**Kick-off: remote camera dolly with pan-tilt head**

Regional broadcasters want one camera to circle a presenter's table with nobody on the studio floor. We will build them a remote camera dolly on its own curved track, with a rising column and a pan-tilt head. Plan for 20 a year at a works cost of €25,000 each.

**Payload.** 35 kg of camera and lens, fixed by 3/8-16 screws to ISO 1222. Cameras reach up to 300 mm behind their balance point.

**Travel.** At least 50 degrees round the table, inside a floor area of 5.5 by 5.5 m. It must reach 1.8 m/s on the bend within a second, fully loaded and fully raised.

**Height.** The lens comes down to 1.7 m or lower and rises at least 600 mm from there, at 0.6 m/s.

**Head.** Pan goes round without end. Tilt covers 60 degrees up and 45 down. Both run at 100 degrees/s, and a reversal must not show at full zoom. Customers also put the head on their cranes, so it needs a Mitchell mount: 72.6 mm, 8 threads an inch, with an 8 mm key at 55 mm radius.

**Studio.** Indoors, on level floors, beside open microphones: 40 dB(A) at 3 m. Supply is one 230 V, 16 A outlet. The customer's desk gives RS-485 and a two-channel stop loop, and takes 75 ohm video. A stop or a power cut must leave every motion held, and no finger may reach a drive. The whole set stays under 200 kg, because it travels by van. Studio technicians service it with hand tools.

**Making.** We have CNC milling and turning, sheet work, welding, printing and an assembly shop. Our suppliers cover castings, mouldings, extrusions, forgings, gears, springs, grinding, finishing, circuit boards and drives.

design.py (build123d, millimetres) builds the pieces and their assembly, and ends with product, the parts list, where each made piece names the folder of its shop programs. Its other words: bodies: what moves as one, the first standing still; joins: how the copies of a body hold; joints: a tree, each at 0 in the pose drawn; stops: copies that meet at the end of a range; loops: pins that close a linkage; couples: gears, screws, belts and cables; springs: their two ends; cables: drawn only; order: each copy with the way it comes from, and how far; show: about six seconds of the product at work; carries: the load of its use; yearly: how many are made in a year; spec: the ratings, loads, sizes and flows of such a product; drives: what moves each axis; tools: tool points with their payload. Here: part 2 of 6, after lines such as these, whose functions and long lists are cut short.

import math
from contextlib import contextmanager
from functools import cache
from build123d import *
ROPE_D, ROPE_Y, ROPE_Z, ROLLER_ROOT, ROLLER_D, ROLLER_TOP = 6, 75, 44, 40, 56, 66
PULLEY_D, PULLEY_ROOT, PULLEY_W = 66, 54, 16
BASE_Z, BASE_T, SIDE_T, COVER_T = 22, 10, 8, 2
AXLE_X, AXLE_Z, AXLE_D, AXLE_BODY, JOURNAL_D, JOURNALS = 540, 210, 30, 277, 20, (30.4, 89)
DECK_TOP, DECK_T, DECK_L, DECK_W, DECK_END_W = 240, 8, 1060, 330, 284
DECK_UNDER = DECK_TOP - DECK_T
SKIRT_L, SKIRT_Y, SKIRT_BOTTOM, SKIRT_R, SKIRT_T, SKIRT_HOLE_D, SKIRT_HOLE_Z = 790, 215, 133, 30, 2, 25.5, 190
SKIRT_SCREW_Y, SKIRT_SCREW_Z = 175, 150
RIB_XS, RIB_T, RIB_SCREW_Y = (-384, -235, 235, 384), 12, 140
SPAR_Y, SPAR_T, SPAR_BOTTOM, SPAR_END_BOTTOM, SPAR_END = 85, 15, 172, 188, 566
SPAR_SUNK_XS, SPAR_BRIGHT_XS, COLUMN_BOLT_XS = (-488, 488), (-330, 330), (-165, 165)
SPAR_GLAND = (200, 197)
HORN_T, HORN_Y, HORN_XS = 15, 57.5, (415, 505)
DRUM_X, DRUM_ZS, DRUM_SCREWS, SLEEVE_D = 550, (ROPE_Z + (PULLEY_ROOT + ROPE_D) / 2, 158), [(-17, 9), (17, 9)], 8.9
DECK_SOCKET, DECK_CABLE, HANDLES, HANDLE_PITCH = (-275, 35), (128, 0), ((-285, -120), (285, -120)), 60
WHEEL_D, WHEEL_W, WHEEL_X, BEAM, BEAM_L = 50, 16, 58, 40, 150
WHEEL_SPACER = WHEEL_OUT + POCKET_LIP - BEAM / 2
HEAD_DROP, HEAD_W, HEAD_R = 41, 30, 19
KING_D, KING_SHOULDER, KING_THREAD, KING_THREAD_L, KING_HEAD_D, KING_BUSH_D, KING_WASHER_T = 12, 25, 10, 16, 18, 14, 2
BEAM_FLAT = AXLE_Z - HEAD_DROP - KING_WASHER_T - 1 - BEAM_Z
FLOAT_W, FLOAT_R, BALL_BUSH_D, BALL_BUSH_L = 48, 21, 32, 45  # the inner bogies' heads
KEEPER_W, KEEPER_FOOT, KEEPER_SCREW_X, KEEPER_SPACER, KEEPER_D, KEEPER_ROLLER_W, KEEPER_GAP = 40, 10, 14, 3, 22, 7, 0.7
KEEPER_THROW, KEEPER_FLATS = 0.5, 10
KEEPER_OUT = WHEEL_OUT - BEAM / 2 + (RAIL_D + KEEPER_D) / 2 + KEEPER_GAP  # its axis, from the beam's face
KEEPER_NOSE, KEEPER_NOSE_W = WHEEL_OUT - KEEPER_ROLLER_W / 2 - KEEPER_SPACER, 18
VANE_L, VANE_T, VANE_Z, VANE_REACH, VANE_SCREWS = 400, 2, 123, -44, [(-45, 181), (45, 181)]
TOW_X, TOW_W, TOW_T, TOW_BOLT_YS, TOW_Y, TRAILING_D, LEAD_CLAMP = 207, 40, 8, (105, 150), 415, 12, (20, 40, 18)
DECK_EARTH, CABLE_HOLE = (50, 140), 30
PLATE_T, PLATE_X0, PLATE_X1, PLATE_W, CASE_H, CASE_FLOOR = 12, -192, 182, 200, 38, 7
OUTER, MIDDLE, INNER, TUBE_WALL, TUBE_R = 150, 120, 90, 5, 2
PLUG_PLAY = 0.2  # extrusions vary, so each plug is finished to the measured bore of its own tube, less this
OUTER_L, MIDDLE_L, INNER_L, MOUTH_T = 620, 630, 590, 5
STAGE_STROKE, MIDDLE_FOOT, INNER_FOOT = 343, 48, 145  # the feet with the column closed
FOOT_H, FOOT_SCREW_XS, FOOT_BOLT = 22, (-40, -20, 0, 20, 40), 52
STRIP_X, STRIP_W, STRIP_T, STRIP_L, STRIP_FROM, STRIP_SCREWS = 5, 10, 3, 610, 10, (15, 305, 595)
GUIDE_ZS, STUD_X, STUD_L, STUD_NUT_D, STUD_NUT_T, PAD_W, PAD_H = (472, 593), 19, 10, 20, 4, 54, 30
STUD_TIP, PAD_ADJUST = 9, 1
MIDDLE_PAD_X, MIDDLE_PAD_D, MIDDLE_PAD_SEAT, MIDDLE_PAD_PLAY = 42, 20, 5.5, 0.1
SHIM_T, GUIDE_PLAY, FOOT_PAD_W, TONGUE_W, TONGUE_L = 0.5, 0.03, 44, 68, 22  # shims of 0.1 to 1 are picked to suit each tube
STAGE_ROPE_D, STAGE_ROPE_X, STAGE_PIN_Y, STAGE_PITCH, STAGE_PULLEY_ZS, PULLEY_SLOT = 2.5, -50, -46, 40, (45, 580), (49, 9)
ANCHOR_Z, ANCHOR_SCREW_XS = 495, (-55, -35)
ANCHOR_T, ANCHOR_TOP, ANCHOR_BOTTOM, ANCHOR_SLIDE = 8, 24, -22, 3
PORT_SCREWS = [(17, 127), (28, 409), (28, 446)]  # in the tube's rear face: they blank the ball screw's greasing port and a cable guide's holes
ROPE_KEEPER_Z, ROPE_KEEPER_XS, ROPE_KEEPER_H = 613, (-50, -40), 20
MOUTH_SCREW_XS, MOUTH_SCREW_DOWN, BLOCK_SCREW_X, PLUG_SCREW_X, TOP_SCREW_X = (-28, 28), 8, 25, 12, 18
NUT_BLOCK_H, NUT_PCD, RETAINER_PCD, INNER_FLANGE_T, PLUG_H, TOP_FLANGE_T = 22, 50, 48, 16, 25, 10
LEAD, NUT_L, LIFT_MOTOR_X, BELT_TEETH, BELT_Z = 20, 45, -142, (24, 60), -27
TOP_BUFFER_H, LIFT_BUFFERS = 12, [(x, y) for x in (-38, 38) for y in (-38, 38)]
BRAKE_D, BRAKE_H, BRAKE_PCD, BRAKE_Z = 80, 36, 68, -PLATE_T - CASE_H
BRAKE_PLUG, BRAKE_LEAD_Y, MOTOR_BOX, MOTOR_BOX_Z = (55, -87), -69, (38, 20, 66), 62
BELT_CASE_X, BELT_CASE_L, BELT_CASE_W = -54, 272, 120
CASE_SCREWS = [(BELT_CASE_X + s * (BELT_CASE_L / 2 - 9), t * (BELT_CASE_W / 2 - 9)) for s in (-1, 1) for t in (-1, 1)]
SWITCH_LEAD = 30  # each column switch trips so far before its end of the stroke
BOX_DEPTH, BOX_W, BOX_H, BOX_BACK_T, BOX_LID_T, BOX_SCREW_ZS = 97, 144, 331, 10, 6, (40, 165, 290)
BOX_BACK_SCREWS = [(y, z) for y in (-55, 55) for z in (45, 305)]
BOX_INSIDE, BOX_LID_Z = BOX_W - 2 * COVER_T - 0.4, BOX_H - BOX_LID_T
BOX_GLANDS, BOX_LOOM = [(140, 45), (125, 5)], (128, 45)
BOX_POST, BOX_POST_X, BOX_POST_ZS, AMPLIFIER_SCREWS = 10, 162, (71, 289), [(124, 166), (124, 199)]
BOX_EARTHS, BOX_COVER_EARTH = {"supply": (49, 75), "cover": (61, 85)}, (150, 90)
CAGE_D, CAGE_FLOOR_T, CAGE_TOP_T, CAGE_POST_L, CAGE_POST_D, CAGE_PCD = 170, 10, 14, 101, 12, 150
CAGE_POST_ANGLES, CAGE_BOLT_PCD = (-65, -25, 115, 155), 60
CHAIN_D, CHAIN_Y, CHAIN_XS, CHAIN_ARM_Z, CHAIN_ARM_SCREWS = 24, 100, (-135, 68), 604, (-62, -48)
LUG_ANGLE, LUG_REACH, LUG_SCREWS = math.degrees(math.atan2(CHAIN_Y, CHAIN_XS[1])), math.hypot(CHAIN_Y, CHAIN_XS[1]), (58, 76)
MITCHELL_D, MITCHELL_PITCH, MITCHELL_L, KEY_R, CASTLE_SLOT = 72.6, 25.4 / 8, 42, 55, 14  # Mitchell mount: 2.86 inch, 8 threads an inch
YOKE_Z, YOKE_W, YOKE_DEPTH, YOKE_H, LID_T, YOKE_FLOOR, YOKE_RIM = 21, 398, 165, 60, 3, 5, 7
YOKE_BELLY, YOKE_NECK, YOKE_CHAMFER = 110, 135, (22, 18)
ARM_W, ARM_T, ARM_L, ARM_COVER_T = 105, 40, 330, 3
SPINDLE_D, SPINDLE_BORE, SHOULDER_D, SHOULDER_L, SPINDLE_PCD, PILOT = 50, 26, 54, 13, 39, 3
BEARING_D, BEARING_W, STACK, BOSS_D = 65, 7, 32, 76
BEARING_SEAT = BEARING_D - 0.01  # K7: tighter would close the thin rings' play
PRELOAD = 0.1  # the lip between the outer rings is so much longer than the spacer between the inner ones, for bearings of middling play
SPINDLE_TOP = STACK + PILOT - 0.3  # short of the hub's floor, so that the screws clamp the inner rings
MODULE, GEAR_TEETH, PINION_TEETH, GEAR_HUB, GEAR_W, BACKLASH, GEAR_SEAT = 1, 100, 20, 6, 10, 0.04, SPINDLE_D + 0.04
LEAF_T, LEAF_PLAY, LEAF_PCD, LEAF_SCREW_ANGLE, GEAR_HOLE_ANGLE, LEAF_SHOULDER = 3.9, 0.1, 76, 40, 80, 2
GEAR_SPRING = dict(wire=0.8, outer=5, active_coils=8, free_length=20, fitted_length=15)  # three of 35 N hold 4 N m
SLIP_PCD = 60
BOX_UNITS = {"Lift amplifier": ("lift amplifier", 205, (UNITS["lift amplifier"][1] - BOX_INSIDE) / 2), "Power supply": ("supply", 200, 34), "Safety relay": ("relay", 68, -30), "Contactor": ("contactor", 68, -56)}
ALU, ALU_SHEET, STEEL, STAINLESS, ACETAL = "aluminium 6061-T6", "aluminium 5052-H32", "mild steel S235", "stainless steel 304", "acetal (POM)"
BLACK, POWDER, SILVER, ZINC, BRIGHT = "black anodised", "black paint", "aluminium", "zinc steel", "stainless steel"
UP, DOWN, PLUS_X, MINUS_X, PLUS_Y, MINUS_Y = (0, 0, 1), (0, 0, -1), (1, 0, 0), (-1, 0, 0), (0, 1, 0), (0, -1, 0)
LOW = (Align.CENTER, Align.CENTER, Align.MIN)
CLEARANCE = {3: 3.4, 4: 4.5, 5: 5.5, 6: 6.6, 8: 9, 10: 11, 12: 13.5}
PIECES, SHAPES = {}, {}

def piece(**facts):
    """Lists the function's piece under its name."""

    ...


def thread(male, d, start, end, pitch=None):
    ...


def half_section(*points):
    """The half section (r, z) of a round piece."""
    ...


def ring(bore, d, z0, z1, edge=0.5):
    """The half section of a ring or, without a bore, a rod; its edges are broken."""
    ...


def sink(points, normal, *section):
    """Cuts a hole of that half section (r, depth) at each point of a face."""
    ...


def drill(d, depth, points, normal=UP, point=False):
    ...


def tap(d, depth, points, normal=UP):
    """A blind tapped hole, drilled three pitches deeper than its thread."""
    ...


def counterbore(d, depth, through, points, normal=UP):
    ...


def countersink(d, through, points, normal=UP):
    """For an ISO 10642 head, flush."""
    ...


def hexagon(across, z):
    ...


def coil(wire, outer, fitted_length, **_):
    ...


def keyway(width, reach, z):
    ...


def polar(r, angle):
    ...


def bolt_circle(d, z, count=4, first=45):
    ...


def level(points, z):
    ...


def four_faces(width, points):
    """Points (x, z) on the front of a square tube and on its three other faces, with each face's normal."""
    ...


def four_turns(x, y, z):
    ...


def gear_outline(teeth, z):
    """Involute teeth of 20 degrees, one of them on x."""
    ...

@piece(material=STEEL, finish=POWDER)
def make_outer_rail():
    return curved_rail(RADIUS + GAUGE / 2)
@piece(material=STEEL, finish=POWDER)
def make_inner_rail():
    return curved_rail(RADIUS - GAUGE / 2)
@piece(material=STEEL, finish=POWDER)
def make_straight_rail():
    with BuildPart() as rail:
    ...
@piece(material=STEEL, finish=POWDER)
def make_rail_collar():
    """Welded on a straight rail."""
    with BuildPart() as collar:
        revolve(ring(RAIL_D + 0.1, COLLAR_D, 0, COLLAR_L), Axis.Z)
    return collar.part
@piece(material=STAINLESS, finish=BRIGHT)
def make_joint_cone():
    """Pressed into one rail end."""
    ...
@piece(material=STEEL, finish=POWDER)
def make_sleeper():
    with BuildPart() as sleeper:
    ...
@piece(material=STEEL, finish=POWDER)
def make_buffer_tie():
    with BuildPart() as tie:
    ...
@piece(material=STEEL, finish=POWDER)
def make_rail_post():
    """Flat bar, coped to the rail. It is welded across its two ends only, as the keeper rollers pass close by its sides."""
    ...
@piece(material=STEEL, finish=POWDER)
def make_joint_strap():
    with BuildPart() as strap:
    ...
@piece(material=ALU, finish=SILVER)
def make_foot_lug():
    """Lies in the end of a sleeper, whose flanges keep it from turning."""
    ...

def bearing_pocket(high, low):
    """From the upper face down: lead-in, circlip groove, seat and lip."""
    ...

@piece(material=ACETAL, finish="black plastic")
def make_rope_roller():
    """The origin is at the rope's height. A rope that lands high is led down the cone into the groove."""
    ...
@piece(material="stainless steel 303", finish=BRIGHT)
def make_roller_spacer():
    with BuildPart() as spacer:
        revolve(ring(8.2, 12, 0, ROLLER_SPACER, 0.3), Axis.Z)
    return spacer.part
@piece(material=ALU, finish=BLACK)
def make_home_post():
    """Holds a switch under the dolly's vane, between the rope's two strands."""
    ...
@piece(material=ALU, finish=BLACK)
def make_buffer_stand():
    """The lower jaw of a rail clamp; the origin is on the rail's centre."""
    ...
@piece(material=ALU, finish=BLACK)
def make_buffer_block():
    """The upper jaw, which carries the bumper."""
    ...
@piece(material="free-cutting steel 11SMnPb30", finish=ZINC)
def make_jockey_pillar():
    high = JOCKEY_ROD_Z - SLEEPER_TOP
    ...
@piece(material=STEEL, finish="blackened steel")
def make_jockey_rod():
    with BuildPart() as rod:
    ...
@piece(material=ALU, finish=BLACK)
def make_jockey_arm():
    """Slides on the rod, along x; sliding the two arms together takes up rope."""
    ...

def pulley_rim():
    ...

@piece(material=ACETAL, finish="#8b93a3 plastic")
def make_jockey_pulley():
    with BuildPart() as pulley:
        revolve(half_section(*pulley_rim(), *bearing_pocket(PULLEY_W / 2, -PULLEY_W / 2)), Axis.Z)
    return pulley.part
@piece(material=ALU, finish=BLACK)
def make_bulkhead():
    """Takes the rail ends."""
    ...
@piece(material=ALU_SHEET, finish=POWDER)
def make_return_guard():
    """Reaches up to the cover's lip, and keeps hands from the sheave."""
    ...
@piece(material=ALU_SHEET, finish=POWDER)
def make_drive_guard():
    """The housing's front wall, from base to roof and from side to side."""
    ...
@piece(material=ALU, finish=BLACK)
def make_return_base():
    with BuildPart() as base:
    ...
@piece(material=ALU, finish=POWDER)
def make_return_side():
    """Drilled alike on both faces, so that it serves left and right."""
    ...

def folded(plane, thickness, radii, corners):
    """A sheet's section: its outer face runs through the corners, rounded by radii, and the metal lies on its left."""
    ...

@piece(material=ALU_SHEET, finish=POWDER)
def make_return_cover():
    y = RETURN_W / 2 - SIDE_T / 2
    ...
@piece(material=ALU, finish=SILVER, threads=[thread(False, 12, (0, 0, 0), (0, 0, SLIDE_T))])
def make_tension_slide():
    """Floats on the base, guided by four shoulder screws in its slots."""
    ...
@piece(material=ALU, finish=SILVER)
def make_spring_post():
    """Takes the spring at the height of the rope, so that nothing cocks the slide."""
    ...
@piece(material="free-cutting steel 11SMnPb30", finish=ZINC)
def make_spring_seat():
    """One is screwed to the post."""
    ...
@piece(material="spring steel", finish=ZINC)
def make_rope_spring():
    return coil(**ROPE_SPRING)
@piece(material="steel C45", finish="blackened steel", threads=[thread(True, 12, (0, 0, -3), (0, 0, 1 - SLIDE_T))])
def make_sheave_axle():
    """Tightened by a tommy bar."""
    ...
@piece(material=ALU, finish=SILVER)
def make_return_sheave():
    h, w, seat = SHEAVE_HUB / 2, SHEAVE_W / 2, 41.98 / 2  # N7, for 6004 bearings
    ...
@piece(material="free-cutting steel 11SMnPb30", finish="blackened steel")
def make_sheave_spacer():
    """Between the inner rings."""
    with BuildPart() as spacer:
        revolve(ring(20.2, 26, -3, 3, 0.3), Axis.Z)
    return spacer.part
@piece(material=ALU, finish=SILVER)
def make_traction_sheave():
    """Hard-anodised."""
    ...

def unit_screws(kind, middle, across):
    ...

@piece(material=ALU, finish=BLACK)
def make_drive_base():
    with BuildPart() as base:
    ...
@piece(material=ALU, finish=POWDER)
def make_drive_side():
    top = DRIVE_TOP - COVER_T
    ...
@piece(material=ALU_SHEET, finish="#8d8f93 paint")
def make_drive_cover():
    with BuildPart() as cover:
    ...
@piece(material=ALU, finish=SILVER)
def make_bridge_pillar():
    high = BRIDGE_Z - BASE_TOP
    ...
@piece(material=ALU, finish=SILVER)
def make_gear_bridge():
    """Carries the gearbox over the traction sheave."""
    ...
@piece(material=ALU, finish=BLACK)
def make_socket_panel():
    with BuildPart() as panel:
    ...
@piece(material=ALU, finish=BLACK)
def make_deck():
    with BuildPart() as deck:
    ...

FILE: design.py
@piece(material=ALU, finish=BLACK)
def make_spar():
    with BuildPart() as spar:
        with BuildSketch(Plane.XZ) as outline:
            end = [(SPAR_END, DECK_UNDER), (SPAR_END, SPAR_END_BOTTOM), (430, SPAR_END_BOTTOM), (400, SPAR_BOTTOM)]
            Polygon(*end, *[(-x, z) for x, z in reversed(end)], align=None)
            fillet([v for v in outline.vertices() if abs(v.X) > SPAR_END - 1], 14)
            with Locations(*[(x, 197) for x in (-305, -90, 0, 90, 305)]):
                SlotOverall(64, 22, mode=Mode.SUBTRACT)
        extrude(amount=SPAR_T / 2, both=True)
        drill(AXLE_D, SPAR_T, [(x, SPAR_T / 2, AXLE_Z) for x in (-AXLE_X, AXLE_X)], PLUS_Y)
        drill(16, SPAR_T, [(SPAR_GLAND[0], SPAR_T / 2, SPAR_GLAND[1])], PLUS_Y)
        drill(5, SPAR_T, [(x, SPAR_T / 2, z) for x, z in VANE_SCREWS], PLUS_Y)
        tap(8, 15, [(x, 0, DECK_UNDER) for x in SPAR_BRIGHT_XS + COLUMN_BOLT_XS])
        tap(8, 14, [(x, 0, DECK_UNDER) for x in SPAR_SUNK_XS])
        for end in (-1, 1):
            drill(6, SPAR_END - AXLE_X, [(end * SPAR_END, 0, AXLE_Z)], (end, 0, 0))
    return spar.part


@piece(material=ALU, finish=BLACK)
def make_rib():
    """Notched from above to take the spars; its shoulders carry the skirts."""
    y, top = SKIRT_Y - SKIRT_T, DECK_TOP - SKIRT_T
    with BuildPart() as rib:
        with BuildSketch(Plane.YZ) as outline:
            Polygon((-y, SKIRT_BOTTOM), (y, SKIRT_BOTTOM), (y, top), (-y, top), align=None)
            fillet(outline.vertices().group_by(Axis.Y)[-1], SKIRT_R - SKIRT_T)
            with Locations((0, DECK_UNDER)):
                Rectangle(DECK_W + 0.6, DECK_T, align=(Align.CENTER, Align.MIN), mode=Mode.SUBTRACT)
            with Locations((-SPAR_Y, SPAR_BOTTOM - 0.3), (SPAR_Y, SPAR_BOTTOM - 0.3)):
                Rectangle(SPAR_T + 0.5, DECK_TOP, align=(Align.CENTER, Align.MIN), mode=Mode.SUBTRACT)
            with Locations((0, 183)):
                RectangleRounded(128, 72, 8, mode=Mode.SUBTRACT)
            with Locations((-151, 178), (151, 178)):
                RectangleRounded(90, 62, 8, mode=Mode.SUBTRACT)
        extrude(amount=RIB_T / 2, both=True)
        tap(6, 14, [(0, s * RIB_SCREW_Y, DECK_UNDER) for s in (-1, 1)])
        tap(4, 10, [(0, s * SKIRT_SCREW_Y, top) for s in (-1, 1)])
        for s in (-1, 1):
            tap(4, 10, [(0, s * y, SKIRT_SCREW_Z)], (0, s, 0))
    return rib.part


def skirt_fold():
    return Plane.YZ, SKIRT_T, (SKIRT_R,), [(SKIRT_Y, SKIRT_BOTTOM), (SKIRT_Y, DECK_TOP), (DECK_W / 2 + 0.5, DECK_TOP)]


@piece(material=ALU_SHEET, finish=POWDER)
def make_skirt():
    with BuildPart() as skirt:
        extrude(folded(*skirt_fold()), SKIRT_L / 2, both=True)
        drill(CLEARANCE[4], SKIRT_T, [(x, SKIRT_SCREW_Y, DECK_TOP) for x in RIB_XS])
        drill(CLEARANCE[4], SKIRT_T, [(x, SKIRT_Y, SKIRT_SCREW_Z) for x in RIB_XS], PLUS_Y)
        drill(SKIRT_HOLE_D, SKIRT_T, [(0, SKIRT_Y, SKIRT_HOLE_Z)], PLUS_Y)
    return skirt.part


def vane_fold():
    y = -SPAR_Y - SPAR_T / 2 - VANE_T
    return Plane.YZ, VANE_T, (2 * VANE_T,), [(y, VANE_SCREWS[0][1] + 8), (y, VANE_Z), (VANE_REACH, VANE_Z)]


@piece(material=STEEL, finish=ZINC)
def make_switch_vane():
    """Hangs from the near spar, lower than the ribs, and is all that the track's switches see. It is so long that an end switch
    stays covered until the bumpers are pressed home."""
    with BuildPart() as vane:
        extrude(folded(*vane_fold()), VANE_L / 2, both=True)
        drill(CLEARANCE[5], VANE_T, [(x, -SPAR_Y - SPAR_T / 2, z) for x, z in VANE_SCREWS], PLUS_Y)
    return vane.part


CLAMP_SCREWS = [(0, y) for y in (-13, 13)]


@piece(material=ALU, finish=BLACK)
def make_tow_arm():
    """Behind the column: it takes the trailing lead's pull, and lets it down well beyond the track's feet."""
    root, tip = TOW_BOLT_YS[0] - 14, TOW_Y + 24
    with BuildPart() as arm:
        with BuildSketch() as outline:
            Polygon((-TOW_W / 2, root), (TOW_W / 2, root), (TOW_W / 2, SKIRT_Y), (13, tip), (-13, tip), (-TOW_W / 2, SKIRT_Y), align=None)
            fillet(outline.vertices(), 8)
            with Locations((0, 262), (0, 345)):
                SlotOverall(64, 12, rotation=90, mode=Mode.SUBTRACT)
        extrude(amount=TOW_T)
        drill(CLEARANCE[8], TOW_T, [(0, y, TOW_T) for y in TOW_BOLT_YS])
        drill(5, TOW_T, [(x, TOW_Y + y, TOW_T) for x, y in CLAMP_SCREWS])
    return arm.part


JOURNAL_FIT = JOURNAL_D - 0.01  # g6


@piece(material="steel C45", finish="blackened steel")
def make_axle():
    """One bogie is held on the short journal. The other rolls along the long, hardened one, as the gauge seen across the dolly changes on curves."""
    r, j, low, high = AXLE_D / 2 - 0.02, JOURNAL_FIT / 2, -JOURNALS[0], AXLE_BODY + JOURNALS[1]
    with BuildPart() as axle:
        revolve(half_section((0, low), (j - 1, low), (j, low + 1), (j, 0), (r - 1, 0), (r, 1), (r, AXLE_BODY - 1), (r - 1, AXLE_BODY), (j, AXLE_BODY), (j, high - 1), (j - 1, high), (0, high)), Axis.Z)
        tap(8, 18, [(0, 0, high)])
        tap(8, 18, [(0, 0, low)], DOWN)
    return axle.part


@piece(material=ALU, finish=BLACK)
def make_axle_cap():
    with BuildPart() as cap:
        revolve(half_section((4.5, 0), (18.5, 0), (19, 0.5), (19, 7), (16, 10), (4.5, 10)), Axis.Z)
    return cap.part


def head_body(r, width):
    """Rocks on the axle, which runs along y through the origin."""
    with BuildSketch(Plane.XZ) as outline:
        Circle(r)
        Polygon((-r, 0), (-r, -20), (-13, -HEAD_DROP), (13, -HEAD_DROP), (r, -20), (r, 0), align=None)
    extrude(outline.sketch, width / 2, both=True)
    tap(KING_THREAD, KING_THREAD_L + 0.5, [(0, 0, -HEAD_DROP)], DOWN)


@piece(material=ALU, finish=BLACK)
def make_bogie_head():
    with BuildPart() as head:
        head_body(HEAD_R, HEAD_W)
        drill(JOURNAL_D + 3, HEAD_W, [(0, HEAD_W / 2, 0)], PLUS_Y)
    return head.part


BALL_BUSH_SEAT = BALL_BUSH_D - 0.01  # K7


@piece(material=ALU, finish=BLACK)
def make_floating_head():
    """An inner bogie's. The rail pushes it from far below the axle, where a plain bush would cock and lock; so it runs on balls."""
    with BuildPart() as head:
        head_body(FLOAT_R, FLOAT_W)
        sink([(0, FLOAT_W / 2, 0)], PLUS_Y, (BALL_BUSH_SEAT / 2, 0), (BALL_BUSH_SEAT / 2, BALL_BUSH_L), (14, BALL_BUSH_L), (14, FLOAT_W))
    return head.part


BEAM_UP = Vector(0, -1, 1).normalized()


@piece(material=ALU, finish=BLACK)
def make_bogie_beam():
    """A square bar that stands on one edge: the wheels on its two lower faces meet the rail at 90 degrees."""
    with BuildPart() as beam:
        Box(BEAM_L, BEAM, BEAM)
        split(bisect_by=Plane(BEAM_UP * BEAM_FLAT, z_dir=BEAM_UP), keep=Keep.BOTTOM)
        drill(KING_BUSH_D, BEAM, [BEAM_UP * BEAM_FLAT], BEAM_UP)
        corner = BEAM / math.sqrt(2)
        drill(KING_HEAD_D + 1, corner + BEAM_FLAT + 1 - KING_SHOULDER + 0.3, [-BEAM_UP * corner], -BEAM_UP)
        tap(8, 12.5, [(x, BEAM / 2, 0) for x in (-WHEEL_X, WHEEL_X)], PLUS_Y)
        tap(8, 12.5, [(x, 0, -BEAM / 2) for x in (-WHEEL_X, WHEEL_X)], DOWN)
        tap(6, 11.5, [(x, BEAM / 2, 0) for x in (-KEEPER_SCREW_X, KEEPER_SCREW_X)], PLUS_Y)
        tap(6, 11.5, [(x, 0, -BEAM / 2) for x in (-KEEPER_SCREW_X, KEEPER_SCREW_X)], DOWN)
    return beam.part


@piece(material=ACETAL, finish="#85878b plastic")
def make_wheel():
    r, w = WHEEL_D / 2, WHEEL_W / 2
    with BuildPart() as wheel:
        revolve(half_section((r - 2, -w), (r, 2 - w), (r, w - 2), (r - 2, w), *bearing_pocket(w, -w)), Axis.Z)
    return wheel.part


@piece(material="stainless steel 303", finish=BRIGHT)
def make_wheel_spacer():
    with BuildPart() as spacer:
        revolve(ring(8.2, 12, 0, WHEEL_SPACER, 0.3), Axis.Z)
    return spacer.part


@piece(material=ALU, finish=BLACK)
def make_keeper():
    """Stands on one of the beam's lower faces and reaches round the rail, which lies toward y. Two of them and the wheels
    shut the rail in on four sides, and leave a gap for its posts only."""
    heel, back, front, nose_in, nose_out = -18, 8, BEAM / 2 - 0.5, KEEPER_OUT - KEEPER_NOSE_W / 2, KEEPER_OUT + KEEPER_NOSE_W / 2
    with BuildPart() as keeper:
        with BuildSketch(Plane.YZ):
            Polygon((heel, 0), (front, 0), (front, nose_in), (KEEPER_NOSE, nose_in), (KEEPER_NOSE, nose_out), (back, nose_out), (back, KEEPER_FOOT), (heel, KEEPER_FOOT), align=None)
        extrude(amount=KEEPER_W / 2, both=True)
        fillet([edge for edge in keeper.edges().filter_by(Axis.Z) if not heel + 1 < edge.center().Y < KEEPER_NOSE - 1], 6)
        drill(CLEARANCE[6], KEEPER_FOOT, [(x, 0, KEEPER_FOOT) for x in (-KEEPER_SCREW_X, KEEPER_SCREW_X)])
        tap(5, 11, [(0, KEEPER_NOSE, KEEPER_OUT)], PLUS_Y)
    return keeper.part


@piece(material="stainless steel 303", finish=BRIGHT)
def make_keeper_spacer():
    """An eccentric that carries the 608 roller. A spanner on its flats turns it until the roller just clears the rail
    at the track's tightest place, and the screw then clamps it. Drawn at mid-throw."""
    r, top = 3.99, KEEPER_SPACER + KEEPER_ROLLER_W - 0.2
    with BuildPart() as spacer:
        revolve(half_section((0, 0), (5.7, 0), (6, 0.3), (6, KEEPER_SPACER), (r, KEEPER_SPACER), (r, top - 0.3), (r - 0.3, top), (0, top)), Axis.Z)
        Box(20, KEEPER_FLATS, top, align=LOW, mode=Mode.INTERSECT)
        drill(5.2, top, [(KEEPER_THROW, 0, top)])
    return spacer.part


@piece(material=ALU, finish=BLACK)
def make_rope_horn():
    """Hangs from the deck and tows at the height of the rollers, so that the rope leaves them and lies down in them again."""
    x0, x1, half, low, high = HORN_XS[0] - 15, HORN_XS[1] + 15, 28, ROLLER_TOP + 6, DRUM_ZS[1] + 20
    with BuildPart() as horn:
        with BuildSketch(Plane.XZ) as outline:
            Polygon((x0, DECK_UNDER), (x0, DECK_UNDER - 30), (DRUM_X - half, low), (DRUM_X + half, low), (DRUM_X + half, high), (x1, high), (x1, DECK_UNDER), align=None)
            fillet([v for v in outline.vertices() if v.Y < DECK_UNDER - 1], 8)
            with Locations((475, 182)):
                Circle(27, mode=Mode.SUBTRACT)
        extrude(amount=HORN_T / 2, both=True)
        tap(8, 19, [(x, 0, DECK_UNDER) for x in HORN_XS])
        drill(6, HORN_T, [(DRUM_X + x, HORN_T / 2, z + up) for z in DRUM_ZS for x, up in DRUM_SCREWS], PLUS_Y)
    return horn.part


@piece(material=ACETAL, finish="white plastic")
def make_rope_drum():
    """It doesn't turn. The rope's end goes through the cross hole and is knotted in the bore."""
    w = PULLEY_W / 2
    with BuildPart() as drum:
        revolve(half_section(*pulley_rim(), (11, w), (11, -w)), Axis.Z)
        drill(SLEEVE_D + 0.1, PULLEY_W, level(DRUM_SCREWS, w))
        drill(6.5, PULLEY_D / 2, [(0, -PULLEY_D / 2, 0)], MINUS_Y)
    return drum.part


PIECES["Tow drum"], SHAPES["Tow drum"] = {**PIECES["Rope drum"], "finish": "black plastic"}, make_rope_drum  # the lower one


@piece(material="stainless steel 303", finish=BRIGHT)
def make_drum_sleeve():
    """Takes the screw's clamping force and the rope's pull, under which acetal would creep."""
    with BuildPart() as sleeve:
        revolve(ring(6.2, SLEEVE_D, -PULLEY_W / 2, PULLEY_W / 2, 0.3), Axis.Z)
    return sleeve.part


# ---------------------------------------------------------------- column
LIFT_MOTOR_SCREWS = [(LIFT_MOTOR_X + x, y) for x, y, _ in bolt_circle(90, 0)]  # 80 servo flange
FOOT_BOLTS = [(x, y) for x in (-FOOT_BOLT, FOOT_BOLT) for y in (-FOOT_BOLT, FOOT_BOLT)]
GAP = (OUTER - MIDDLE) / 2 - TUBE_WALL  # between two tubes
PAD_T, GUIDE_PAD_T = GAP - SHIM_T - GUIDE_PLAY, GAP - PAD_ADJUST - GUIDE_PLAY
SWITCH_ZS = [MIDDLE_FOOT + STRIP_FROM + up for up in (SWITCH_LEAD, STAGE_STROKE - SWITCH_LEAD)]  # they see the foot of a guide strip


@piece(material=ALU, finish=BLACK)
def make_base_plate():
    with BuildPart() as plate:
        with BuildSketch() as outline:
            Polygon((PLATE_X0, -PLATE_W / 2), (PLATE_X1, -PLATE_W / 2), (PLATE_X1, PLATE_W / 2), (PLATE_X0, PLATE_W / 2), align=None)
            chamfer(outline.vertices(), 10)
            Circle(16, mode=Mode.SUBTRACT)
            with Locations(DECK_CABLE):
                Circle(CABLE_HOLE / 2, mode=Mode.SUBTRACT)
            with Locations((LIFT_MOTOR_X, 0)):  # the motor slides to tension the belt
                SlotCenterToCenter(4, 70.4, mode=Mode.SUBTRACT)
        extrude(amount=-PLATE_T)
        drill(CLEARANCE[8], PLATE_T, level(LIFT_MOTOR_SCREWS + [(x, y) for x in COLUMN_BOLT_XS for y in (-SPAR_Y, SPAR_Y)], 0))
        countersink(8, PLATE_T, level(FOOT_BOLTS, -PLATE_T), DOWN)
        drill(4, PLATE_T, level(CASE_SCREWS, 0))
        drill(12, PLATE_T, level([BRAKE_PLUG], 0))
    return plate.part


CASE_SCREW_SEAT = 8


@piece(material=ALU, finish=BLACK)
def make_belt_case():
    """The ball screw's own brake hangs under it."""
    with BuildPart() as case:
        with BuildSketch(Plane.XY.offset(-PLATE_T)):
            with Locations((BELT_CASE_X, 0)):
                RectangleRounded(BELT_CASE_L, BELT_CASE_W, 8)
        extrude(amount=-CASE_H)
        with BuildSketch(Plane.XY.offset(-PLATE_T)):
            with Locations((BELT_CASE_X, 0)):
                RectangleRounded(BELT_CASE_L - 8, BELT_CASE_W - 8, 34)
        extrude(amount=CASE_FLOOR - CASE_H, mode=Mode.SUBTRACT)
        counterbore(4, CASE_SCREW_SEAT, CASE_H, level(CASE_SCREWS, BRAKE_Z), DOWN)
        drill(16, CASE_FLOOR, [(0, 0, BRAKE_Z)], DOWN)
        drill(4, CASE_FLOOR, bolt_circle(BRAKE_PCD, BRAKE_Z), DOWN)
    return case.part


THRUST_Z, THRUST_D = 6, 35  # the ball screw's bearing
THRUST_SEAT = THRUST_D - 0.01  # K7


@piece(material=ALU, finish=SILVER)
def make_column_foot():
    """Plugs the outer tube and houses the ball screw's bearing."""
    width = OUTER - 2 * TUBE_WALL - PLUG_PLAY
    with BuildPart() as foot:
        with BuildSketch():
            RectangleRounded(width, width, 4)
        extrude(amount=FOOT_H)
        sink([(0, 0, FOOT_H)], UP, (THRUST_SEAT / 2, 0), (THRUST_SEAT / 2, FOOT_H - THRUST_Z), (15, FOOT_H - THRUST_Z), (15, FOOT_H))
        drill(8, FOOT_H, level(FOOT_BOLTS, FOOT_H))
        tap(4, 10, bolt_circle(RETAINER_PCD, FOOT_H))
        tap(6, 11, level(LIFT_BUFFERS, FOOT_H))
        for points, normal in four_faces(width, [(x, FOOT_H / 2) for x in FOOT_SCREW_XS]):
            tap(8, 13, points, normal)
    return foot.part


@piece(material=STEEL, finish=ZINC)
def make_bearing_retainer():
    """Takes the screw's pull when the column hangs."""
    with BuildPart() as retainer:
        with BuildSketch():
            Circle(31)
            Circle(15, mode=Mode.SUBTRACT)
        extrude(amount=4)
        countersink(4, 4, bolt_circle(RETAINER_PCD, 4))
    return retainer.part


def square_tube(width):
    with BuildSketch() as section:
        RectangleRounded(width, width, TUBE_R)
        Rectangle(width - 2 * TUBE_WALL, width - 2 * TUBE_WALL, mode=Mode.SUBTRACT)
    return section.sketch


STUDS = [(STRIP_X + s * STUD_X, z) for z in GUIDE_ZS for s in (-1, 1)]


def wall_threads(width, points, d, pitch):
    return [thread(False, d, p, Vector(p) - Vector(normal) * TUBE_WALL, pitch) for places, normal in four_faces(width, points) for p in places]


@piece(material=ALU, finish=BLACK, threads=wall_threads(OUTER, STUDS, 12, 1))
def make_outer_tube():
    with BuildPart() as tube:
        extrude(square_tube(OUTER), OUTER_L)
        for d, places in ((CLEARANCE[8], [(x, FOOT_H / 2) for x in FOOT_SCREW_XS]), (12, STUDS), (6.5 + 2 * ANCHOR_SLIDE, [(x, ANCHOR_Z) for x in ANCHOR_SCREW_XS]), (CLEARANCE[4], [(x, OUTER_L - MOUTH_SCREW_DOWN) for x in MOUTH_SCREW_XS])):
            for points, normal in four_faces(OUTER, places):
                drill(d, TUBE_WALL, points, normal)
        drill(8, TUBE_WALL, [(OUTER / 2, STRIP_X, z) for z in SWITCH_ZS], PLUS_X)
        drill(5, TUBE_WALL, [(OUTER / 2, y, z) for y, z in BOX_BACK_SCREWS], PLUS_X)
        drill(5, TUBE_WALL, [(x, OUTER / 2, CHAIN_ARM_Z) for x in CHAIN_ARM_SCREWS], PLUS_Y)
        drill(5, TUBE_WALL, *four_faces(OUTER, PORT_SCREWS)[3])
    return tube.part


PIN_PLACES = [(-STAGE_PIN_Y, z) for z in STAGE_PULLEY_ZS]  # each pin stands in the face next to its pulley's slot
MIDDLE_PADS = [(s * MIDDLE_PAD_X, NUT_BLOCK_H / 2) for s in (-1, 1)]


@piece(material="aluminium 6063-T6", finish=BLACK, threads=wall_threads(MIDDLE, PIN_PLACES, 8, 1))
def make_middle_tube():
    with BuildPart() as tube:
        extrude(square_tube(MIDDLE), MIDDLE_L)
        for d, places in ((CLEARANCE[5], [(s * BLOCK_SCREW_X, NUT_BLOCK_H / 2) for s in (-1, 1)]), (5, MIDDLE_PADS), (8, PIN_PLACES), (3, [(STRIP_X, STRIP_FROM + z) for z in STRIP_SCREWS]), (CLEARANCE[4], [(x, MIDDLE_L - MOUTH_SCREW_DOWN) for x in MOUTH_SCREW_XS] + [(x, ROPE_KEEPER_Z) for x in ROPE_KEEPER_XS])):
            for points, normal in four_faces(MIDDLE, places):
                drill(d, TUBE_WALL, points, normal)
        for points, normal in four_faces(MIDDLE, [(STAGE_ROPE_X, z) for z in STAGE_PULLEY_ZS]):
            with BuildSketch(*[Plane(p, x_dir=UP, z_dir=normal) for p in points]):
                SlotOverall(*PULLEY_SLOT)
            extrude(amount=-TUBE_WALL, mode=Mode.SUBTRACT)
    return tube.part


TOP_SCREW_DOWN = 11


@piece(material="aluminium 6063-T6", finish=BLACK)
def make_inner_tube():
    with BuildPart() as tube:
        extrude(square_tube(INNER), INNER_L)
        for d, places in ((CLEARANCE[5], [(s * PLUG_SCREW_X, PLUG_H / 2) for s in (-1, 1)]), (CLEARANCE[8], [(s * TOP_SCREW_X, INNER_L - TOP_SCREW_DOWN) for s in (-1, 1)])):
            for points, normal in four_faces(INNER, places):
                drill(d, TUBE_WALL, points, normal)
    return tube.part


@piece(material=STAINLESS, finish=BRIGHT)
def make_guide_strip():
    """Ground flat bar; the guide pads run on it and on the tube's face beside it."""
    with BuildPart() as strip:
        Box(STRIP_W, STRIP_T, STRIP_L, align=(Align.CENTER, Align.MAX, Align.MIN))
        countersink(3, STRIP_T, [(0, -STRIP_T, z) for z in STRIP_SCREWS], MINUS_Y)
    return strip.part


@piece(material=ACETAL, finish="white plastic")
def make_guide_pad():
    """Its back is on y = 0. It sticks on the tips of two studs, which set it against the middle tube and take up its wear."""
    with BuildPart() as pad:
        Box(PAD_W, GUIDE_PAD_T, PAD_H, align=(Align.CENTER, Align.MIN, Align.CENTER))
        with Locations((0, GUIDE_PAD_T, 0)):
            Box(STRIP_W + 0.1, 2 * STRIP_T, PAD_H, mode=Mode.SUBTRACT)
        drill(STUD_TIP, STUD_L - TUBE_WALL - PAD_ADJUST, [(s * STUD_X, 0, 0) for s in (-1, 1)], MINUS_Y)
    return pad.part


@piece(material=ACETAL, finish="white plastic")
def make_middle_foot_pad():
    """Two on each face of the middle tube's foot run beside the outer tube's corners, where its walls are stiff, and hold the
    raised column against the upper guide pads. Each is faced to suit that tube's measured bore."""
    top = GAP - MIDDLE_PAD_PLAY
    with BuildPart() as pad:
        revolve(ring(0, MIDDLE_PAD_D, 0, top), Axis.Z)
        counterbore(5, top - MIDDLE_PAD_SEAT, top, [(0, 0, top)])
    return pad.part


def shim(width, high, hole, x, y=0):
    with BuildPart() as part:
        with BuildSketch():
            RectangleRounded(width, high, 1)
            with Locations((-x, y), (x, y)):
                Circle(hole / 2, mode=Mode.SUBTRACT)
        extrude(amount=SHIM_T)
    return part.part


@piece(material=STAINLESS, finish=BRIGHT)
def make_foot_shim():
    return shim(FOOT_PAD_W, PLUG_H - 1, CLEARANCE[5], PLUG_SCREW_X)


@piece(material=STAINLESS, finish=BRIGHT)
def make_mouth_shim():
    return shim(TONGUE_W, TONGUE_L - 2, CLEARANCE[4], MOUTH_SCREW_XS[1], TONGUE_L / 2 - MOUTH_SCREW_DOWN)


@piece(material="stainless steel 303", finish=BRIGHT, threads=[thread(True, 12, (0, 0, -TUBE_WALL - 0.5), (0, 0, STUD_NUT_T), 1)])
def make_guide_stud():
    """The tube's outer face is z = 0."""
    tip, neck, top = STUD_TIP / 2, -TUBE_WALL - 0.5, STUD_NUT_T
    with BuildPart() as stud:
        revolve(half_section((0, -STUD_L), (tip - 0.4, -STUD_L), (tip, 0.4 - STUD_L), (tip, neck), (5.3, neck), (6, neck + 0.7), (6, top), (0, top)), Axis.Z)
        drill(6, 6.5, [(0, 0, top)], point=True)
        extrude(hexagon(6, top), -4.5, mode=Mode.SUBTRACT)
    return stud.part


@piece(material="stainless steel 303", finish=BRIGHT, threads=[thread(False, 12, (0, 0, 0), (0, 0, STUD_NUT_T), 1)])
def make_stud_nut():
    """Locks a guide stud; a pin spanner turns it."""
    r = STUD_NUT_D / 2
    with BuildPart() as nut:
        revolve(half_section((6, 0), (r, 0), (r, STUD_NUT_T - 0.6), (r - 0.6, STUD_NUT_T), (6, STUD_NUT_T)), Axis.Z)
        drill(2, 2, bolt_circle(15.6, STUD_NUT_T, 2, 0), point=True)
    return nut.part

@piece(material="phosphor bronze", finish="bronze")
def make_stage_pulley():
    root, rim = (STAGE_PITCH - STAGE_ROPE_D) / 2, STAGE_PITCH / 2 + 1.5
    with BuildPart() as pulley:
        revolve(half_section((3, -4), (rim, -4), (rim, -2.6), (root, -1.6), (root, 1.6), (rim, 2.6), (rim, 4), (3, 4)), Axis.Z)
    return pulley.part


@piece(material="stainless steel 303", finish=BRIGHT, threads=[thread(True, 8, (0, 0, -1.5), (0, 0, -5.8), 1)])
def make_pulley_pin():
    with BuildPart() as pin:
        revolve(half_section((0, -14), (2.5, -14), (2.98, -13.5), (2.98, -5.8), (3.4, -5.8), (4, -5.2), (4, -1.5), (3.3, -1.5), (3.3, 0), (6, 0), (6, 3.2), (5.2, 4), (0, 4)), Axis.Z)
        drill(4, 3.5, [(0, 0, 4)], point=True)
        extrude(hexagon(4, 4), -2.5, mode=Mode.SUBTRACT)
    return pin.part


ROPE_OUT, ROPE_IN = STAGE_PIN_Y - STAGE_PITCH / 2, STAGE_PIN_Y + STAGE_PITCH / 2


ANCHOR_WALL, ANCHOR_SPLIT = TUBE_WALL - OUTER / 2, sum(ANCHOR_SCREW_XS) / 2
ANCHOR_UNDER = -6  # the lifting anchor's lower face


@piece(material=STEEL, finish=ZINC)
def make_rope_anchor():
    """The lifting rope's. Each anchor is spun onto its rope's stud and let down inside the outer tube's wall."""
    with BuildPart() as anchor:
        with Locations((ANCHOR_SPLIT - 0.2, ANCHOR_WALL, ANCHOR_UNDER)):
            Box(24, ANCHOR_T, ANCHOR_TOP - ANCHOR_UNDER, align=(Align.MAX, Align.MIN, Align.MIN))
        drill(6, ANCHOR_T, [(ANCHOR_SCREW_XS[0], ANCHOR_WALL, 0)], MINUS_Y)
        tap(5, 10, [(STAGE_ROPE_X, ROPE_OUT, ANCHOR_TOP)])
    return anchor.part


@piece(material=STEEL, finish=ZINC)
def make_return_anchor():
    """The return rope's."""
    x0, x1, step, top = STAGE_ROPE_X - 7, ANCHOR_SPLIT + 18, ANCHOR_UNDER - 2 * ANCHOR_SLIDE, 18
    with BuildPart() as anchor:
        with BuildSketch(Plane.XZ.offset(-ANCHOR_WALL - ANCHOR_T)) as outline:
            Polygon((x0, ANCHOR_BOTTOM), (x1, ANCHOR_BOTTOM), (x1, top), (ANCHOR_SPLIT, top), (ANCHOR_SPLIT, step), (x0, step), align=None)
            fillet(outline.vertices(), 1)
        extrude(amount=ANCHOR_T)
        drill(6, ANCHOR_T, [(ANCHOR_SCREW_XS[1], ANCHOR_WALL, 0)], MINUS_Y)
        drill(5, step - ANCHOR_BOTTOM, [(STAGE_ROPE_X, ROPE_OUT, ANCHOR_BOTTOM)], DOWN)
        tap(4, 8, [(ANCHOR_SCREW_XS[1], ROPE_OUT, top)])
    return anchor.part


@piece(material=ALU, finish=SILVER)
def make_rope_keeper():
    """Inside the middle tube, closer to an upper pulley's rim than the rope is thick."""
    wall = TUBE_WALL - MIDDLE / 2
    with BuildPart() as keeper:
        with Locations((sum(ROPE_KEEPER_XS) / 2, wall, 0)):
            Box(19, ANCHOR_T, ROPE_KEEPER_H, align=(Align.CENTER, Align.MIN, Align.CENTER))
        drill(4, ANCHOR_T, [(x, wall, 0) for x in ROPE_KEEPER_XS], MINUS_Y)
    return keeper.part


@piece(material=ALU, finish=SILVER)
def make_nut_block():
    """The middle tube's floor."""
    width = MIDDLE - 2 * TUBE_WALL - PLUG_PLAY
    with BuildPart() as block:
        with BuildSketch():
            RectangleRounded(width, width, 4)
        extrude(amount=NUT_BLOCK_H)
        drill(39.2, NUT_BLOCK_H, [(0, 0, NUT_BLOCK_H)])
        drill(5, NUT_BLOCK_H, bolt_circle(NUT_PCD, NUT_BLOCK_H))
        for points, normal in four_faces(width, [(s * BLOCK_SCREW_X, NUT_BLOCK_H / 2) for s in (-1, 1)]):
            tap(5, 13, points, normal)
    return block.part


PLUG = INNER - 2 * TUBE_WALL - PLUG_PLAY


@piece(material=ALU, finish=SILVER)
def make_inner_foot():
    """The stage ropes pull on its flange."""
    with BuildPart() as foot:
        with BuildSketch():
            RectangleRounded(109, 109, 4)
        extrude(amount=-INNER_FLANGE_T)
        with BuildSketch():
            RectangleRounded(PLUG, PLUG, 4)
        extrude(amount=PLUG_H)
        drill(36, PLUG_H + INNER_FLANGE_T, [(0, 0, PLUG_H)])
        drill(5, INNER_FLANGE_T, four_turns(STAGE_ROPE_X, ROPE_IN, 0))
        for points, normal in four_faces(PLUG, [(s * PLUG_SCREW_X, PLUG_H / 2) for s in (-1, 1)]):
            tap(5, 11.5, points, normal)
    return foot.part


@piece(material=ACETAL, finish="white plastic")
def make_foot_bearing():
    """One on each face of the inner tube's foot, on a shim."""
    with BuildPart() as bearing:
        Box(FOOT_PAD_W, PLUG_H, PAD_T, align=LOW)
        with Locations((0, 0, PAD_T)):  # clears the tips of the guide strips' screws
            Box(2 * STRIP_X + 3.6, PLUG_H, 2, mode=Mode.SUBTRACT)
        counterbore(5, 4, PAD_T, [(s * PLUG_SCREW_X, 0, PAD_T) for s in (-1, 1)])
    return bearing.part


@piece(material=ACETAL, finish="black plastic")
def make_middle_bearing():
    """In the middle tube's mouth. Each of its four tongues is screwed to the wall on a shim, and guides the inner tube."""
    across = MIDDLE - 2 * (TUBE_WALL + SHIM_T)
    with BuildPart() as bearing:
        with BuildSketch():
            Rectangle(across, TONGUE_W)
            Rectangle(TONGUE_W, across)
            Rectangle(across - 2 * PAD_T, across - 2 * PAD_T, mode=Mode.SUBTRACT)
        extrude(amount=-TONGUE_L)
        with BuildSketch():
            RectangleRounded(MIDDLE + 2, MIDDLE + 2, 3)
            Rectangle(INNER + 1, INNER + 1, mode=Mode.SUBTRACT)
            with GridLocations(INNER - 4, INNER - 4, 2, 2):  # reliefs for the cutter
                Circle(4.5, mode=Mode.SUBTRACT)
        extrude(amount=MOUTH_T)
        for points, normal in four_faces(across, [(x, -MOUTH_SCREW_DOWN) for x in MOUTH_SCREW_XS]):
            drill(4, PAD_T, points, normal)
    return bearing.part


@piece(material=ACETAL, finish="black plastic")
def make_outer_bearing():
    """Its corners let the stage pulleys in."""
    inside = OUTER - 2 * TUBE_WALL - PLUG_PLAY
    with BuildPart() as bearing:
        with BuildSketch():
            RectangleRounded(OUTER + 2, OUTER + 2, 3)
        extrude(amount=MOUTH_T)
        with BuildSketch():
            Rectangle(inside, TONGUE_W)
            Rectangle(TONGUE_W, inside)
        extrude(amount=-11.5)
        with BuildSketch(Plane.XY.offset(MOUTH_T)):
            Rectangle(MIDDLE + 0.8, MIDDLE + 0.8)
            with GridLocations(106, 106, 2, 2):
                RectangleRounded(32, 32, 3.5)
            with Locations(*[p[:2] for p in four_turns(STRIP_X, -MIDDLE / 2 + 4, 0)]):
                RectangleRounded(16, 16, 3.5)
        extrude(amount=-11.5 - MOUTH_T, mode=Mode.SUBTRACT)
        for points, normal in four_faces(inside, [(x, -MOUTH_SCREW_DOWN) for x in MOUTH_SCREW_XS]):
            drill(4, GAP, points, normal)
    return bearing.part


@piece(material=ALU, finish=BLACK)
def make_top_block():
    with BuildPart() as block:
        with BuildSketch():
            RectangleRounded(INNER + 10, INNER + 10, 3)
        extrude(amount=TOP_FLANGE_T)
        with BuildSketch():
            RectangleRounded(PLUG, PLUG, 4)
        extrude(amount=-2 * TOP_SCREW_DOWN)
        drill(30, TOP_FLANGE_T + 2 * TOP_SCREW_DOWN, [(0, 0, TOP_FLANGE_T)])
        tap(6, 17, bolt_circle(CAGE_BOLT_PCD, TOP_FLANGE_T, first=0))
        for points, normal in four_faces(PLUG, [(s * TOP_SCREW_X, -TOP_SCREW_DOWN) for s in (-1, 1)]):
            tap(8, 13, points, normal)
    return block.part


CAGE_POSTS = [polar(CAGE_PCD / 2, a) for a in CAGE_POST_ANGLES]


@piece(material=ALU, finish=BLACK)
def make_cage_floor():
    with BuildPart() as floor:
        Cylinder(CAGE_D / 2, CAGE_FLOOR_T, align=LOW)
        countersink(6, CAGE_FLOOR_T, bolt_circle(CAGE_BOLT_PCD, CAGE_FLOOR_T, first=0))
        countersink(6, CAGE_FLOOR_T, level(CAGE_POSTS, 0), DOWN)
        drill(5, CAGE_FLOOR_T, level([polar(r, LUG_ANGLE) for r in LUG_SCREWS], CAGE_FLOOR_T))
    return floor.part


@piece(material="stainless steel 303", finish=BRIGHT)
def make_cage_post():
    with BuildPart() as post:
        revolve(ring(0, CAGE_POST_D, 0, CAGE_POST_L, 0.3), Axis.Z)
        tap(6, 18, [(0, 0, CAGE_POST_L)])
        tap(6, 18, [(0, 0, 0)], DOWN)
    return post.part


@piece(material=ALU, finish=BLACK)
def make_cage_top():
    """A Mitchell plate: the hole takes the spigot, the small one its key."""
    with BuildPart() as top:
        with BuildSketch():
            Circle(CAGE_D / 2)
            Circle(MITCHELL_D / 2 + 0.2, mode=Mode.SUBTRACT)
        extrude(amount=CAGE_TOP_T)
        countersink(6, CAGE_TOP_T, level(CAGE_POSTS, CAGE_TOP_T))
        drill(8.1, CAGE_TOP_T, [(KEY_R, 0, CAGE_TOP_T)])
    return top.part


@piece(material=ALU, finish=BLACK)
def make_chain_arm():
    """Holds the drag chain's fixed end."""
    x, wall = CHAIN_XS[0], OUTER / 2
    with BuildPart() as arm:
        with BuildSketch() as outline:
            Polygon((x - 19, wall), (-40, wall), (-40, wall + 11), (x + 40, wall + 11), (x + 19, CHAIN_Y), (x + 19, CHAIN_Y + 19), (x - 19, CHAIN_Y + 19), align=None)
            fillet([v for v in outline.vertices() if v.Y > wall + 12 or v.X < x], 12)
        extrude(amount=6, both=True)
        drill(20, 12, [(x, CHAIN_Y, 6)])
        drill(CLEARANCE[5], 11, [(x, wall + 11, 0) for x in CHAIN_ARM_SCREWS], PLUS_Y)
    return arm.part


@piece(material=ALU, finish=BLACK)
def make_chain_lug():
    """Holds the drag chain's moving end, behind the cage."""
    with BuildPart() as lug:
        with BuildSketch():
            with Locations(((LUG_SCREWS[0] + LUG_REACH) / 2, 0)):
                SlotCenterToCenter(LUG_REACH - LUG_SCREWS[0], 20)
            with Locations((LUG_REACH, 0)):
                Circle(19)
        extrude(amount=6)
        drill(20, 6, [(LUG_REACH, 0, 6)])
        drill(CLEARANCE[5], 6, [(r, 0, 6) for r in LUG_SCREWS])
    return lug.part


BOX_POST_AT = (BOX_POST_X, (BOX_POST - BOX_INSIDE) / 2)
BOX_LID_SCREWS = [(OUTER / 2 + BOX_BACK_T / 2, y) for y in (-45, 45)]


@piece(material=ALU, finish=BLACK)
def make_box_back():
    """Screwed to the outer tube."""
    face = OUTER / 2 + BOX_BACK_T
    with BuildPart() as back:
        with BuildSketch(Plane.YZ.offset(OUTER / 2)):
            Rectangle(BOX_INSIDE, BOX_LID_Z, align=(Align.CENTER, Align.MIN))
            RectangleRounded(100, 40, 5, mode=Mode.SUBTRACT)
        extrude(amount=BOX_BACK_T)
        drill(18, BOX_BACK_T, [(face, STRIP_X, SWITCH_ZS[0])], PLUS_X)
        counterbore(5, 5, BOX_BACK_T, [(face, y, z) for y, z in BOX_BACK_SCREWS], PLUS_X)
        drill(4, BOX_BACK_T, [(face, y, z) for unit in BOX_UNITS.values() for z, y in unit_screws(*unit)], PLUS_X)
        drill(4, BOX_BACK_T, [(face, y, z) for y, z in BOX_EARTHS.values()], PLUS_X)
        tap(4, 12, level(BOX_LID_SCREWS, BOX_LID_Z))
        for s in (-1, 1):
            tap(3, 7, [(face - BOX_BACK_T / 2, s * BOX_INSIDE / 2, z) for z in BOX_SCREW_ZS], (0, s, 0))
    return back.part


@piece(material=ALU, finish=BLACK)
def make_box_lid():
    with BuildPart() as lid:
        with BuildSketch(Plane.XY.offset(BOX_LID_Z)) as outline:
            with Locations((OUTER / 2, 0)):
                Rectangle(BOX_DEPTH - COVER_T - 0.4, BOX_INSIDE, align=(Align.MIN, Align.CENTER))
            fillet(outline.vertices().group_by(Axis.X)[-1], 3)
        extrude(amount=BOX_LID_T)
        drill(CLEARANCE[4], BOX_LID_T, level([*BOX_LID_SCREWS, BOX_POST_AT], BOX_H))
        drill(16, BOX_LID_T, level(BOX_GLANDS, BOX_H))
    return lid.part


@piece(material=ALU, finish=SILVER)
def make_box_post():
    """Props the lid's front corner, and takes two of the cover's screws."""
    with BuildPart() as post:
        Box(BOX_POST, BOX_POST, BOX_LID_Z, align=LOW)
        tap(4, 12, [(0, 0, BOX_LID_Z)])
        drill(3, BOX_POST, [(0, -BOX_POST / 2, z) for z in BOX_POST_ZS], MINUS_Y)
    return post.part


BOX_VENTS = [(y, z) for y in (-30, 30) for z0 in (45, 250) for z in range(z0, z0 + 40, 10)]


def box_fold():
    x0, x1, y = OUTER / 2 + 0.5, OUTER / 2 + BOX_DEPTH, BOX_INSIDE / 2 + COVER_T
    return Plane.XY, COVER_T, (2 * COVER_T, 2 * COVER_T), [(x0, -y), (x1, -y), (x1, y), (x0, y)]


@piece(material=ALU_SHEET, finish=POWDER)
def make_box_cover():
    x1, y = OUTER / 2 + BOX_DEPTH, BOX_INSIDE / 2 + COVER_T
    with BuildPart() as cover:
        extrude(folded(*box_fold()), BOX_H)
        for s in (-1, 1):
            drill(CLEARANCE[3], COVER_T, [(OUTER / 2 + BOX_BACK_T / 2, s * y, z) for z in BOX_SCREW_ZS], (0, s, 0))
        drill(CLEARANCE[3], COVER_T, [(x, -y, z) for x, z in AMPLIFIER_SCREWS + [(BOX_POST_X, z) for z in BOX_POST_ZS]], MINUS_Y)
        drill(CLEARANCE[4], COVER_T, [(BOX_COVER_EARTH[0], y, BOX_COVER_EARTH[1])], PLUS_Y)
        drill(16.3, COVER_T, [(BOX_LOOM[0], y, BOX_LOOM[1])], PLUS_Y)
        with BuildSketch(Plane.YZ.offset(x1)):
            with Locations(*BOX_VENTS):
                SlotOverall(44, 4)
        extrude(amount=-COVER_T, mode=Mode.SUBTRACT)
    return cover.part


# ---------------------------------------------------------------- pan-tilt head
SPINDLE_SEAT = YOKE_Z - SHOULDER_L  # the pan spindle stands this high in the head's base
SPINDLE_SCREW_Z = SPINDLE_SEAT - 14
DOWEL = (SPINDLE_PCD / 2, 0)


@piece(material=ALU, finish=BLACK, threads=[thread(True, MITCHELL_D, (0, 0, -12), (0, 0, -MITCHELL_L), MITCHELL_PITCH)])
def make_head_base():
    r, neck, bore = MITCHELL_D / 2, YOKE_Z - 1, SPINDLE_BORE / 2
    with BuildPart() as base:
        revolve(half_section((bore, -MITCHELL_L), (r - 2.2, -MITCHELL_L), (r, 2.2 - MITCHELL_L), (r, -12), (r - 2.2, -12), (r - 2.2, -6), (r, -6), (r, 0), (80, 0), (80, 7), (79, 8), (50, 8), (50, neck), (SHOULDER_D / 2 + 0.5, neck), (SHOULDER_D / 2 + 0.02, neck - 0.5), (SHOULDER_D / 2 + 0.02, SPINDLE_SEAT), (bore, SPINDLE_SEAT)), Axis.Z)
        counterbore(5, MITCHELL_L + SPINDLE_SCREW_Z, MITCHELL_L + SPINDLE_SEAT, bolt_circle(SPINDLE_PCD, -MITCHELL_L), DOWN)
        tap(3, 7, bolt_circle(SLIP_PCD, -MITCHELL_L, first=0), DOWN)
        drill(4, 7, [(*DOWEL, SPINDLE_SEAT)], point=True)
        drill(8, 8, [(KEY_R, 0, 8)])
    return base.part


@piece(material="brass C360", finish="brass", threads=[thread(False, MITCHELL_D, (0, 0, -1), (0, 0, -24), MITCHELL_PITCH)])
def make_castle_nut():
    """Mitchell castle nut. The slip ring fills its middle, so it is tightened from outside, by a hook spanner (DIN 1810, 80-90) in a slot."""
    r = MITCHELL_D / 2
    with BuildPart() as nut:
        revolve(half_section((r + 0.5, 0), (46, 0), (46, -8), (43, -11), (43, -40), (r + 0.5, -40), (r + 0.5, -24), (r, -24), (r, -1), (r + 0.5, -1)), Axis.Z)
        with BuildSketch(Plane.XY.offset(-40)):
            for angle in (0, 60, 120):
                Rectangle(100, CASTLE_SLOT, rotation=angle)
        extrude(amount=CASTLE_SLOT, mode=Mode.SUBTRACT)
    return nut.part


@piece(material="aluminium 7075-T6", finish=SILVER)
def make_spindle():
    """Hollow, for the leads."""
    r, s, top, bore = SPINDLE_D / 2, SHOULDER_D / 2, SPINDLE_TOP, SPINDLE_BORE / 2
    with BuildPart() as spindle:
        revolve(half_section((bore + 0.5, -SHOULDER_L), (s - 0.5, -SHOULDER_L), (s, 0.5 - SHOULDER_L), (s, 0), (r, 0), (r, top - 0.8), (r - 0.5, top), (bore + 0.5, top), (bore, top - 0.5), (bore, 0.5 - SHOULDER_L)), Axis.Z)
        for z, normal in ((top, UP), (-SHOULDER_L, DOWN)):
            tap(5, 14, bolt_circle(SPINDLE_PCD, z), normal)
            drill(4, 6, [(*DOWEL, z)], normal, point=True)
    return spindle.part


@piece(material="aluminium 7075-T6", finish=SILVER)
def make_spindle_spacer():
    """Between the inner rings. It is shorter than the housing's lip, so that clamping them preloads the pair back to back.
    Each is faced to suit its own pair in its housing, 0.03 under the length at which their play just goes."""
    with BuildPart() as spacer:
        revolve(ring(SPINDLE_D + 0.2, SHOULDER_D + 1, BEARING_W, STACK - BEARING_W, 0.3), Axis.Z)
    return spacer.part


GEAR_TOP = GEAR_HUB + GEAR_W
GEAR_SPLIT = GEAR_TOP - LEAF_PLAY - LEAF_T  # the gear's own teeth end here, and the leaf's begin
LEAF_BORE, SPRING_POCKET = SHOULDER_D + 0.06, GEAR_SPRING["outer"] / 2 + 0.1


def spring_pockets(way):
    """Each as long as the free spring; the gear's run on one way from it, the leaf's the other."""
    free, fitted = GEAR_SPRING["free_length"], GEAR_SPRING["fitted_length"]
    with BuildSketch(Plane.XY.offset(GEAR_SPLIT)) as pockets:
        with PolarLocations(LEAF_PCD / 2, 3), Locations((0, way * (free - fitted) / 2)):
            RectangleRounded(GEAR_SPRING["outer"] + 3.4, free, 1.6)
    return pockets.sketch


@piece(material="steel C45", finish="steel")
def make_axis_gear():
    """Its hub clamps the bearings' inner rings, and its boss carries the leaf."""
    r = SHOULDER_D / 2
    with BuildPart() as gear:
        extrude(gear_outline(GEAR_TEETH, GEAR_HUB), GEAR_SPLIT - GEAR_HUB)
        Cylinder(r, GEAR_TOP, align=LOW)
        sink([(0, 0, 0)], DOWN, (GEAR_SEAT / 2, 0), (GEAR_SEAT / 2, PILOT), (SPINDLE_BORE / 2, PILOT), (SPINDLE_BORE / 2, GEAR_TOP))
        extrude(spring_pockets(1), -SPRING_POCKET, mode=Mode.SUBTRACT)
        counterbore(5, 5.5, GEAR_TOP, bolt_circle(SPINDLE_PCD, GEAR_TOP))
        drill(4, GEAR_TOP, [(*DOWEL, GEAR_TOP)])
        drill(3, GEAR_SPLIT - GEAR_HUB, bolt_circle(LEAF_PCD, GEAR_SPLIT, 3, LEAF_SCREW_ANGLE))
        drill(16, GEAR_SPLIT - GEAR_HUB, bolt_circle(LEAF_PCD, GEAR_SPLIT, 3, GEAR_HOLE_ANGLE))
    return gear.part


@piece(material="steel C45", finish="steel")
def make_gear_leaf():
    """The loose half of a scissor gear. It is wound on by two teeth against the springs, and then caught by shoulder screws
    in wide holes."""
    top, web = GEAR_SPLIT + LEAF_T, LEAF_SHOULDER - LEAF_PLAY
    with BuildPart() as leaf:
        extrude(gear_outline(GEAR_TEETH, GEAR_SPLIT), LEAF_T)
        drill(LEAF_BORE, LEAF_T, [(0, 0, top)])
        extrude(spring_pockets(-1), SPRING_POCKET, mode=Mode.SUBTRACT)
        counterbore(4, LEAF_T - web, LEAF_T, bolt_circle(LEAF_PCD, top, 3, LEAF_SCREW_ANGLE))
    return leaf.part


@piece(material="spring steel", finish="steel")
def make_gear_spring():
    return coil(**GEAR_SPRING)


@piece(material="case-hardening steel 16MnCr5", finish="steel")
def make_pinion():
    with BuildPart() as pinion:
        extrude(gear_outline(PINION_TEETH, 0), GEAR_W)
        drill(8, GEAR_W, [(0, 0, GEAR_W)])
        extrude(keyway(2, 5, 0), GEAR_W, mode=Mode.SUBTRACT)
    return pinion.part


def bearing_seats(outside):
    """Both seats of a stack, with the lip between them."""
    seat, lip, depth = BEARING_SEAT / 2, BEARING_D / 2 - 2.5, BEARING_W - PRELOAD / 2
    sink([(0, 0, STACK)], UP, (seat, 0), (seat, depth), (lip, depth), (lip, STACK - depth), (seat, STACK - depth), (seat, STACK - outside))


def yoke_plan(z, inset, end):
    x, neck, lean = YOKE_DEPTH / 2 - inset, ARM_W / 2 - inset, inset * 0.45
    with BuildSketch(Plane.XY.offset(z)) as plan:
        half = [(neck, -end), (neck, lean - YOKE_NECK), (x, lean - YOKE_BELLY), (x, YOKE_BELLY - lean), (neck, YOKE_NECK - lean), (neck, end)]
        Polygon(*half, *[(-x, -y) for x, y in half], align=None)
        fillet([v for v in plan.vertices() if abs(v.Y) < end - 1 or inset], 10)
    return plan.sketch


YOKE_TOP = YOKE_H - LID_T
ARM_SCREW_SEAT = 30  # above the crossbeam's underside
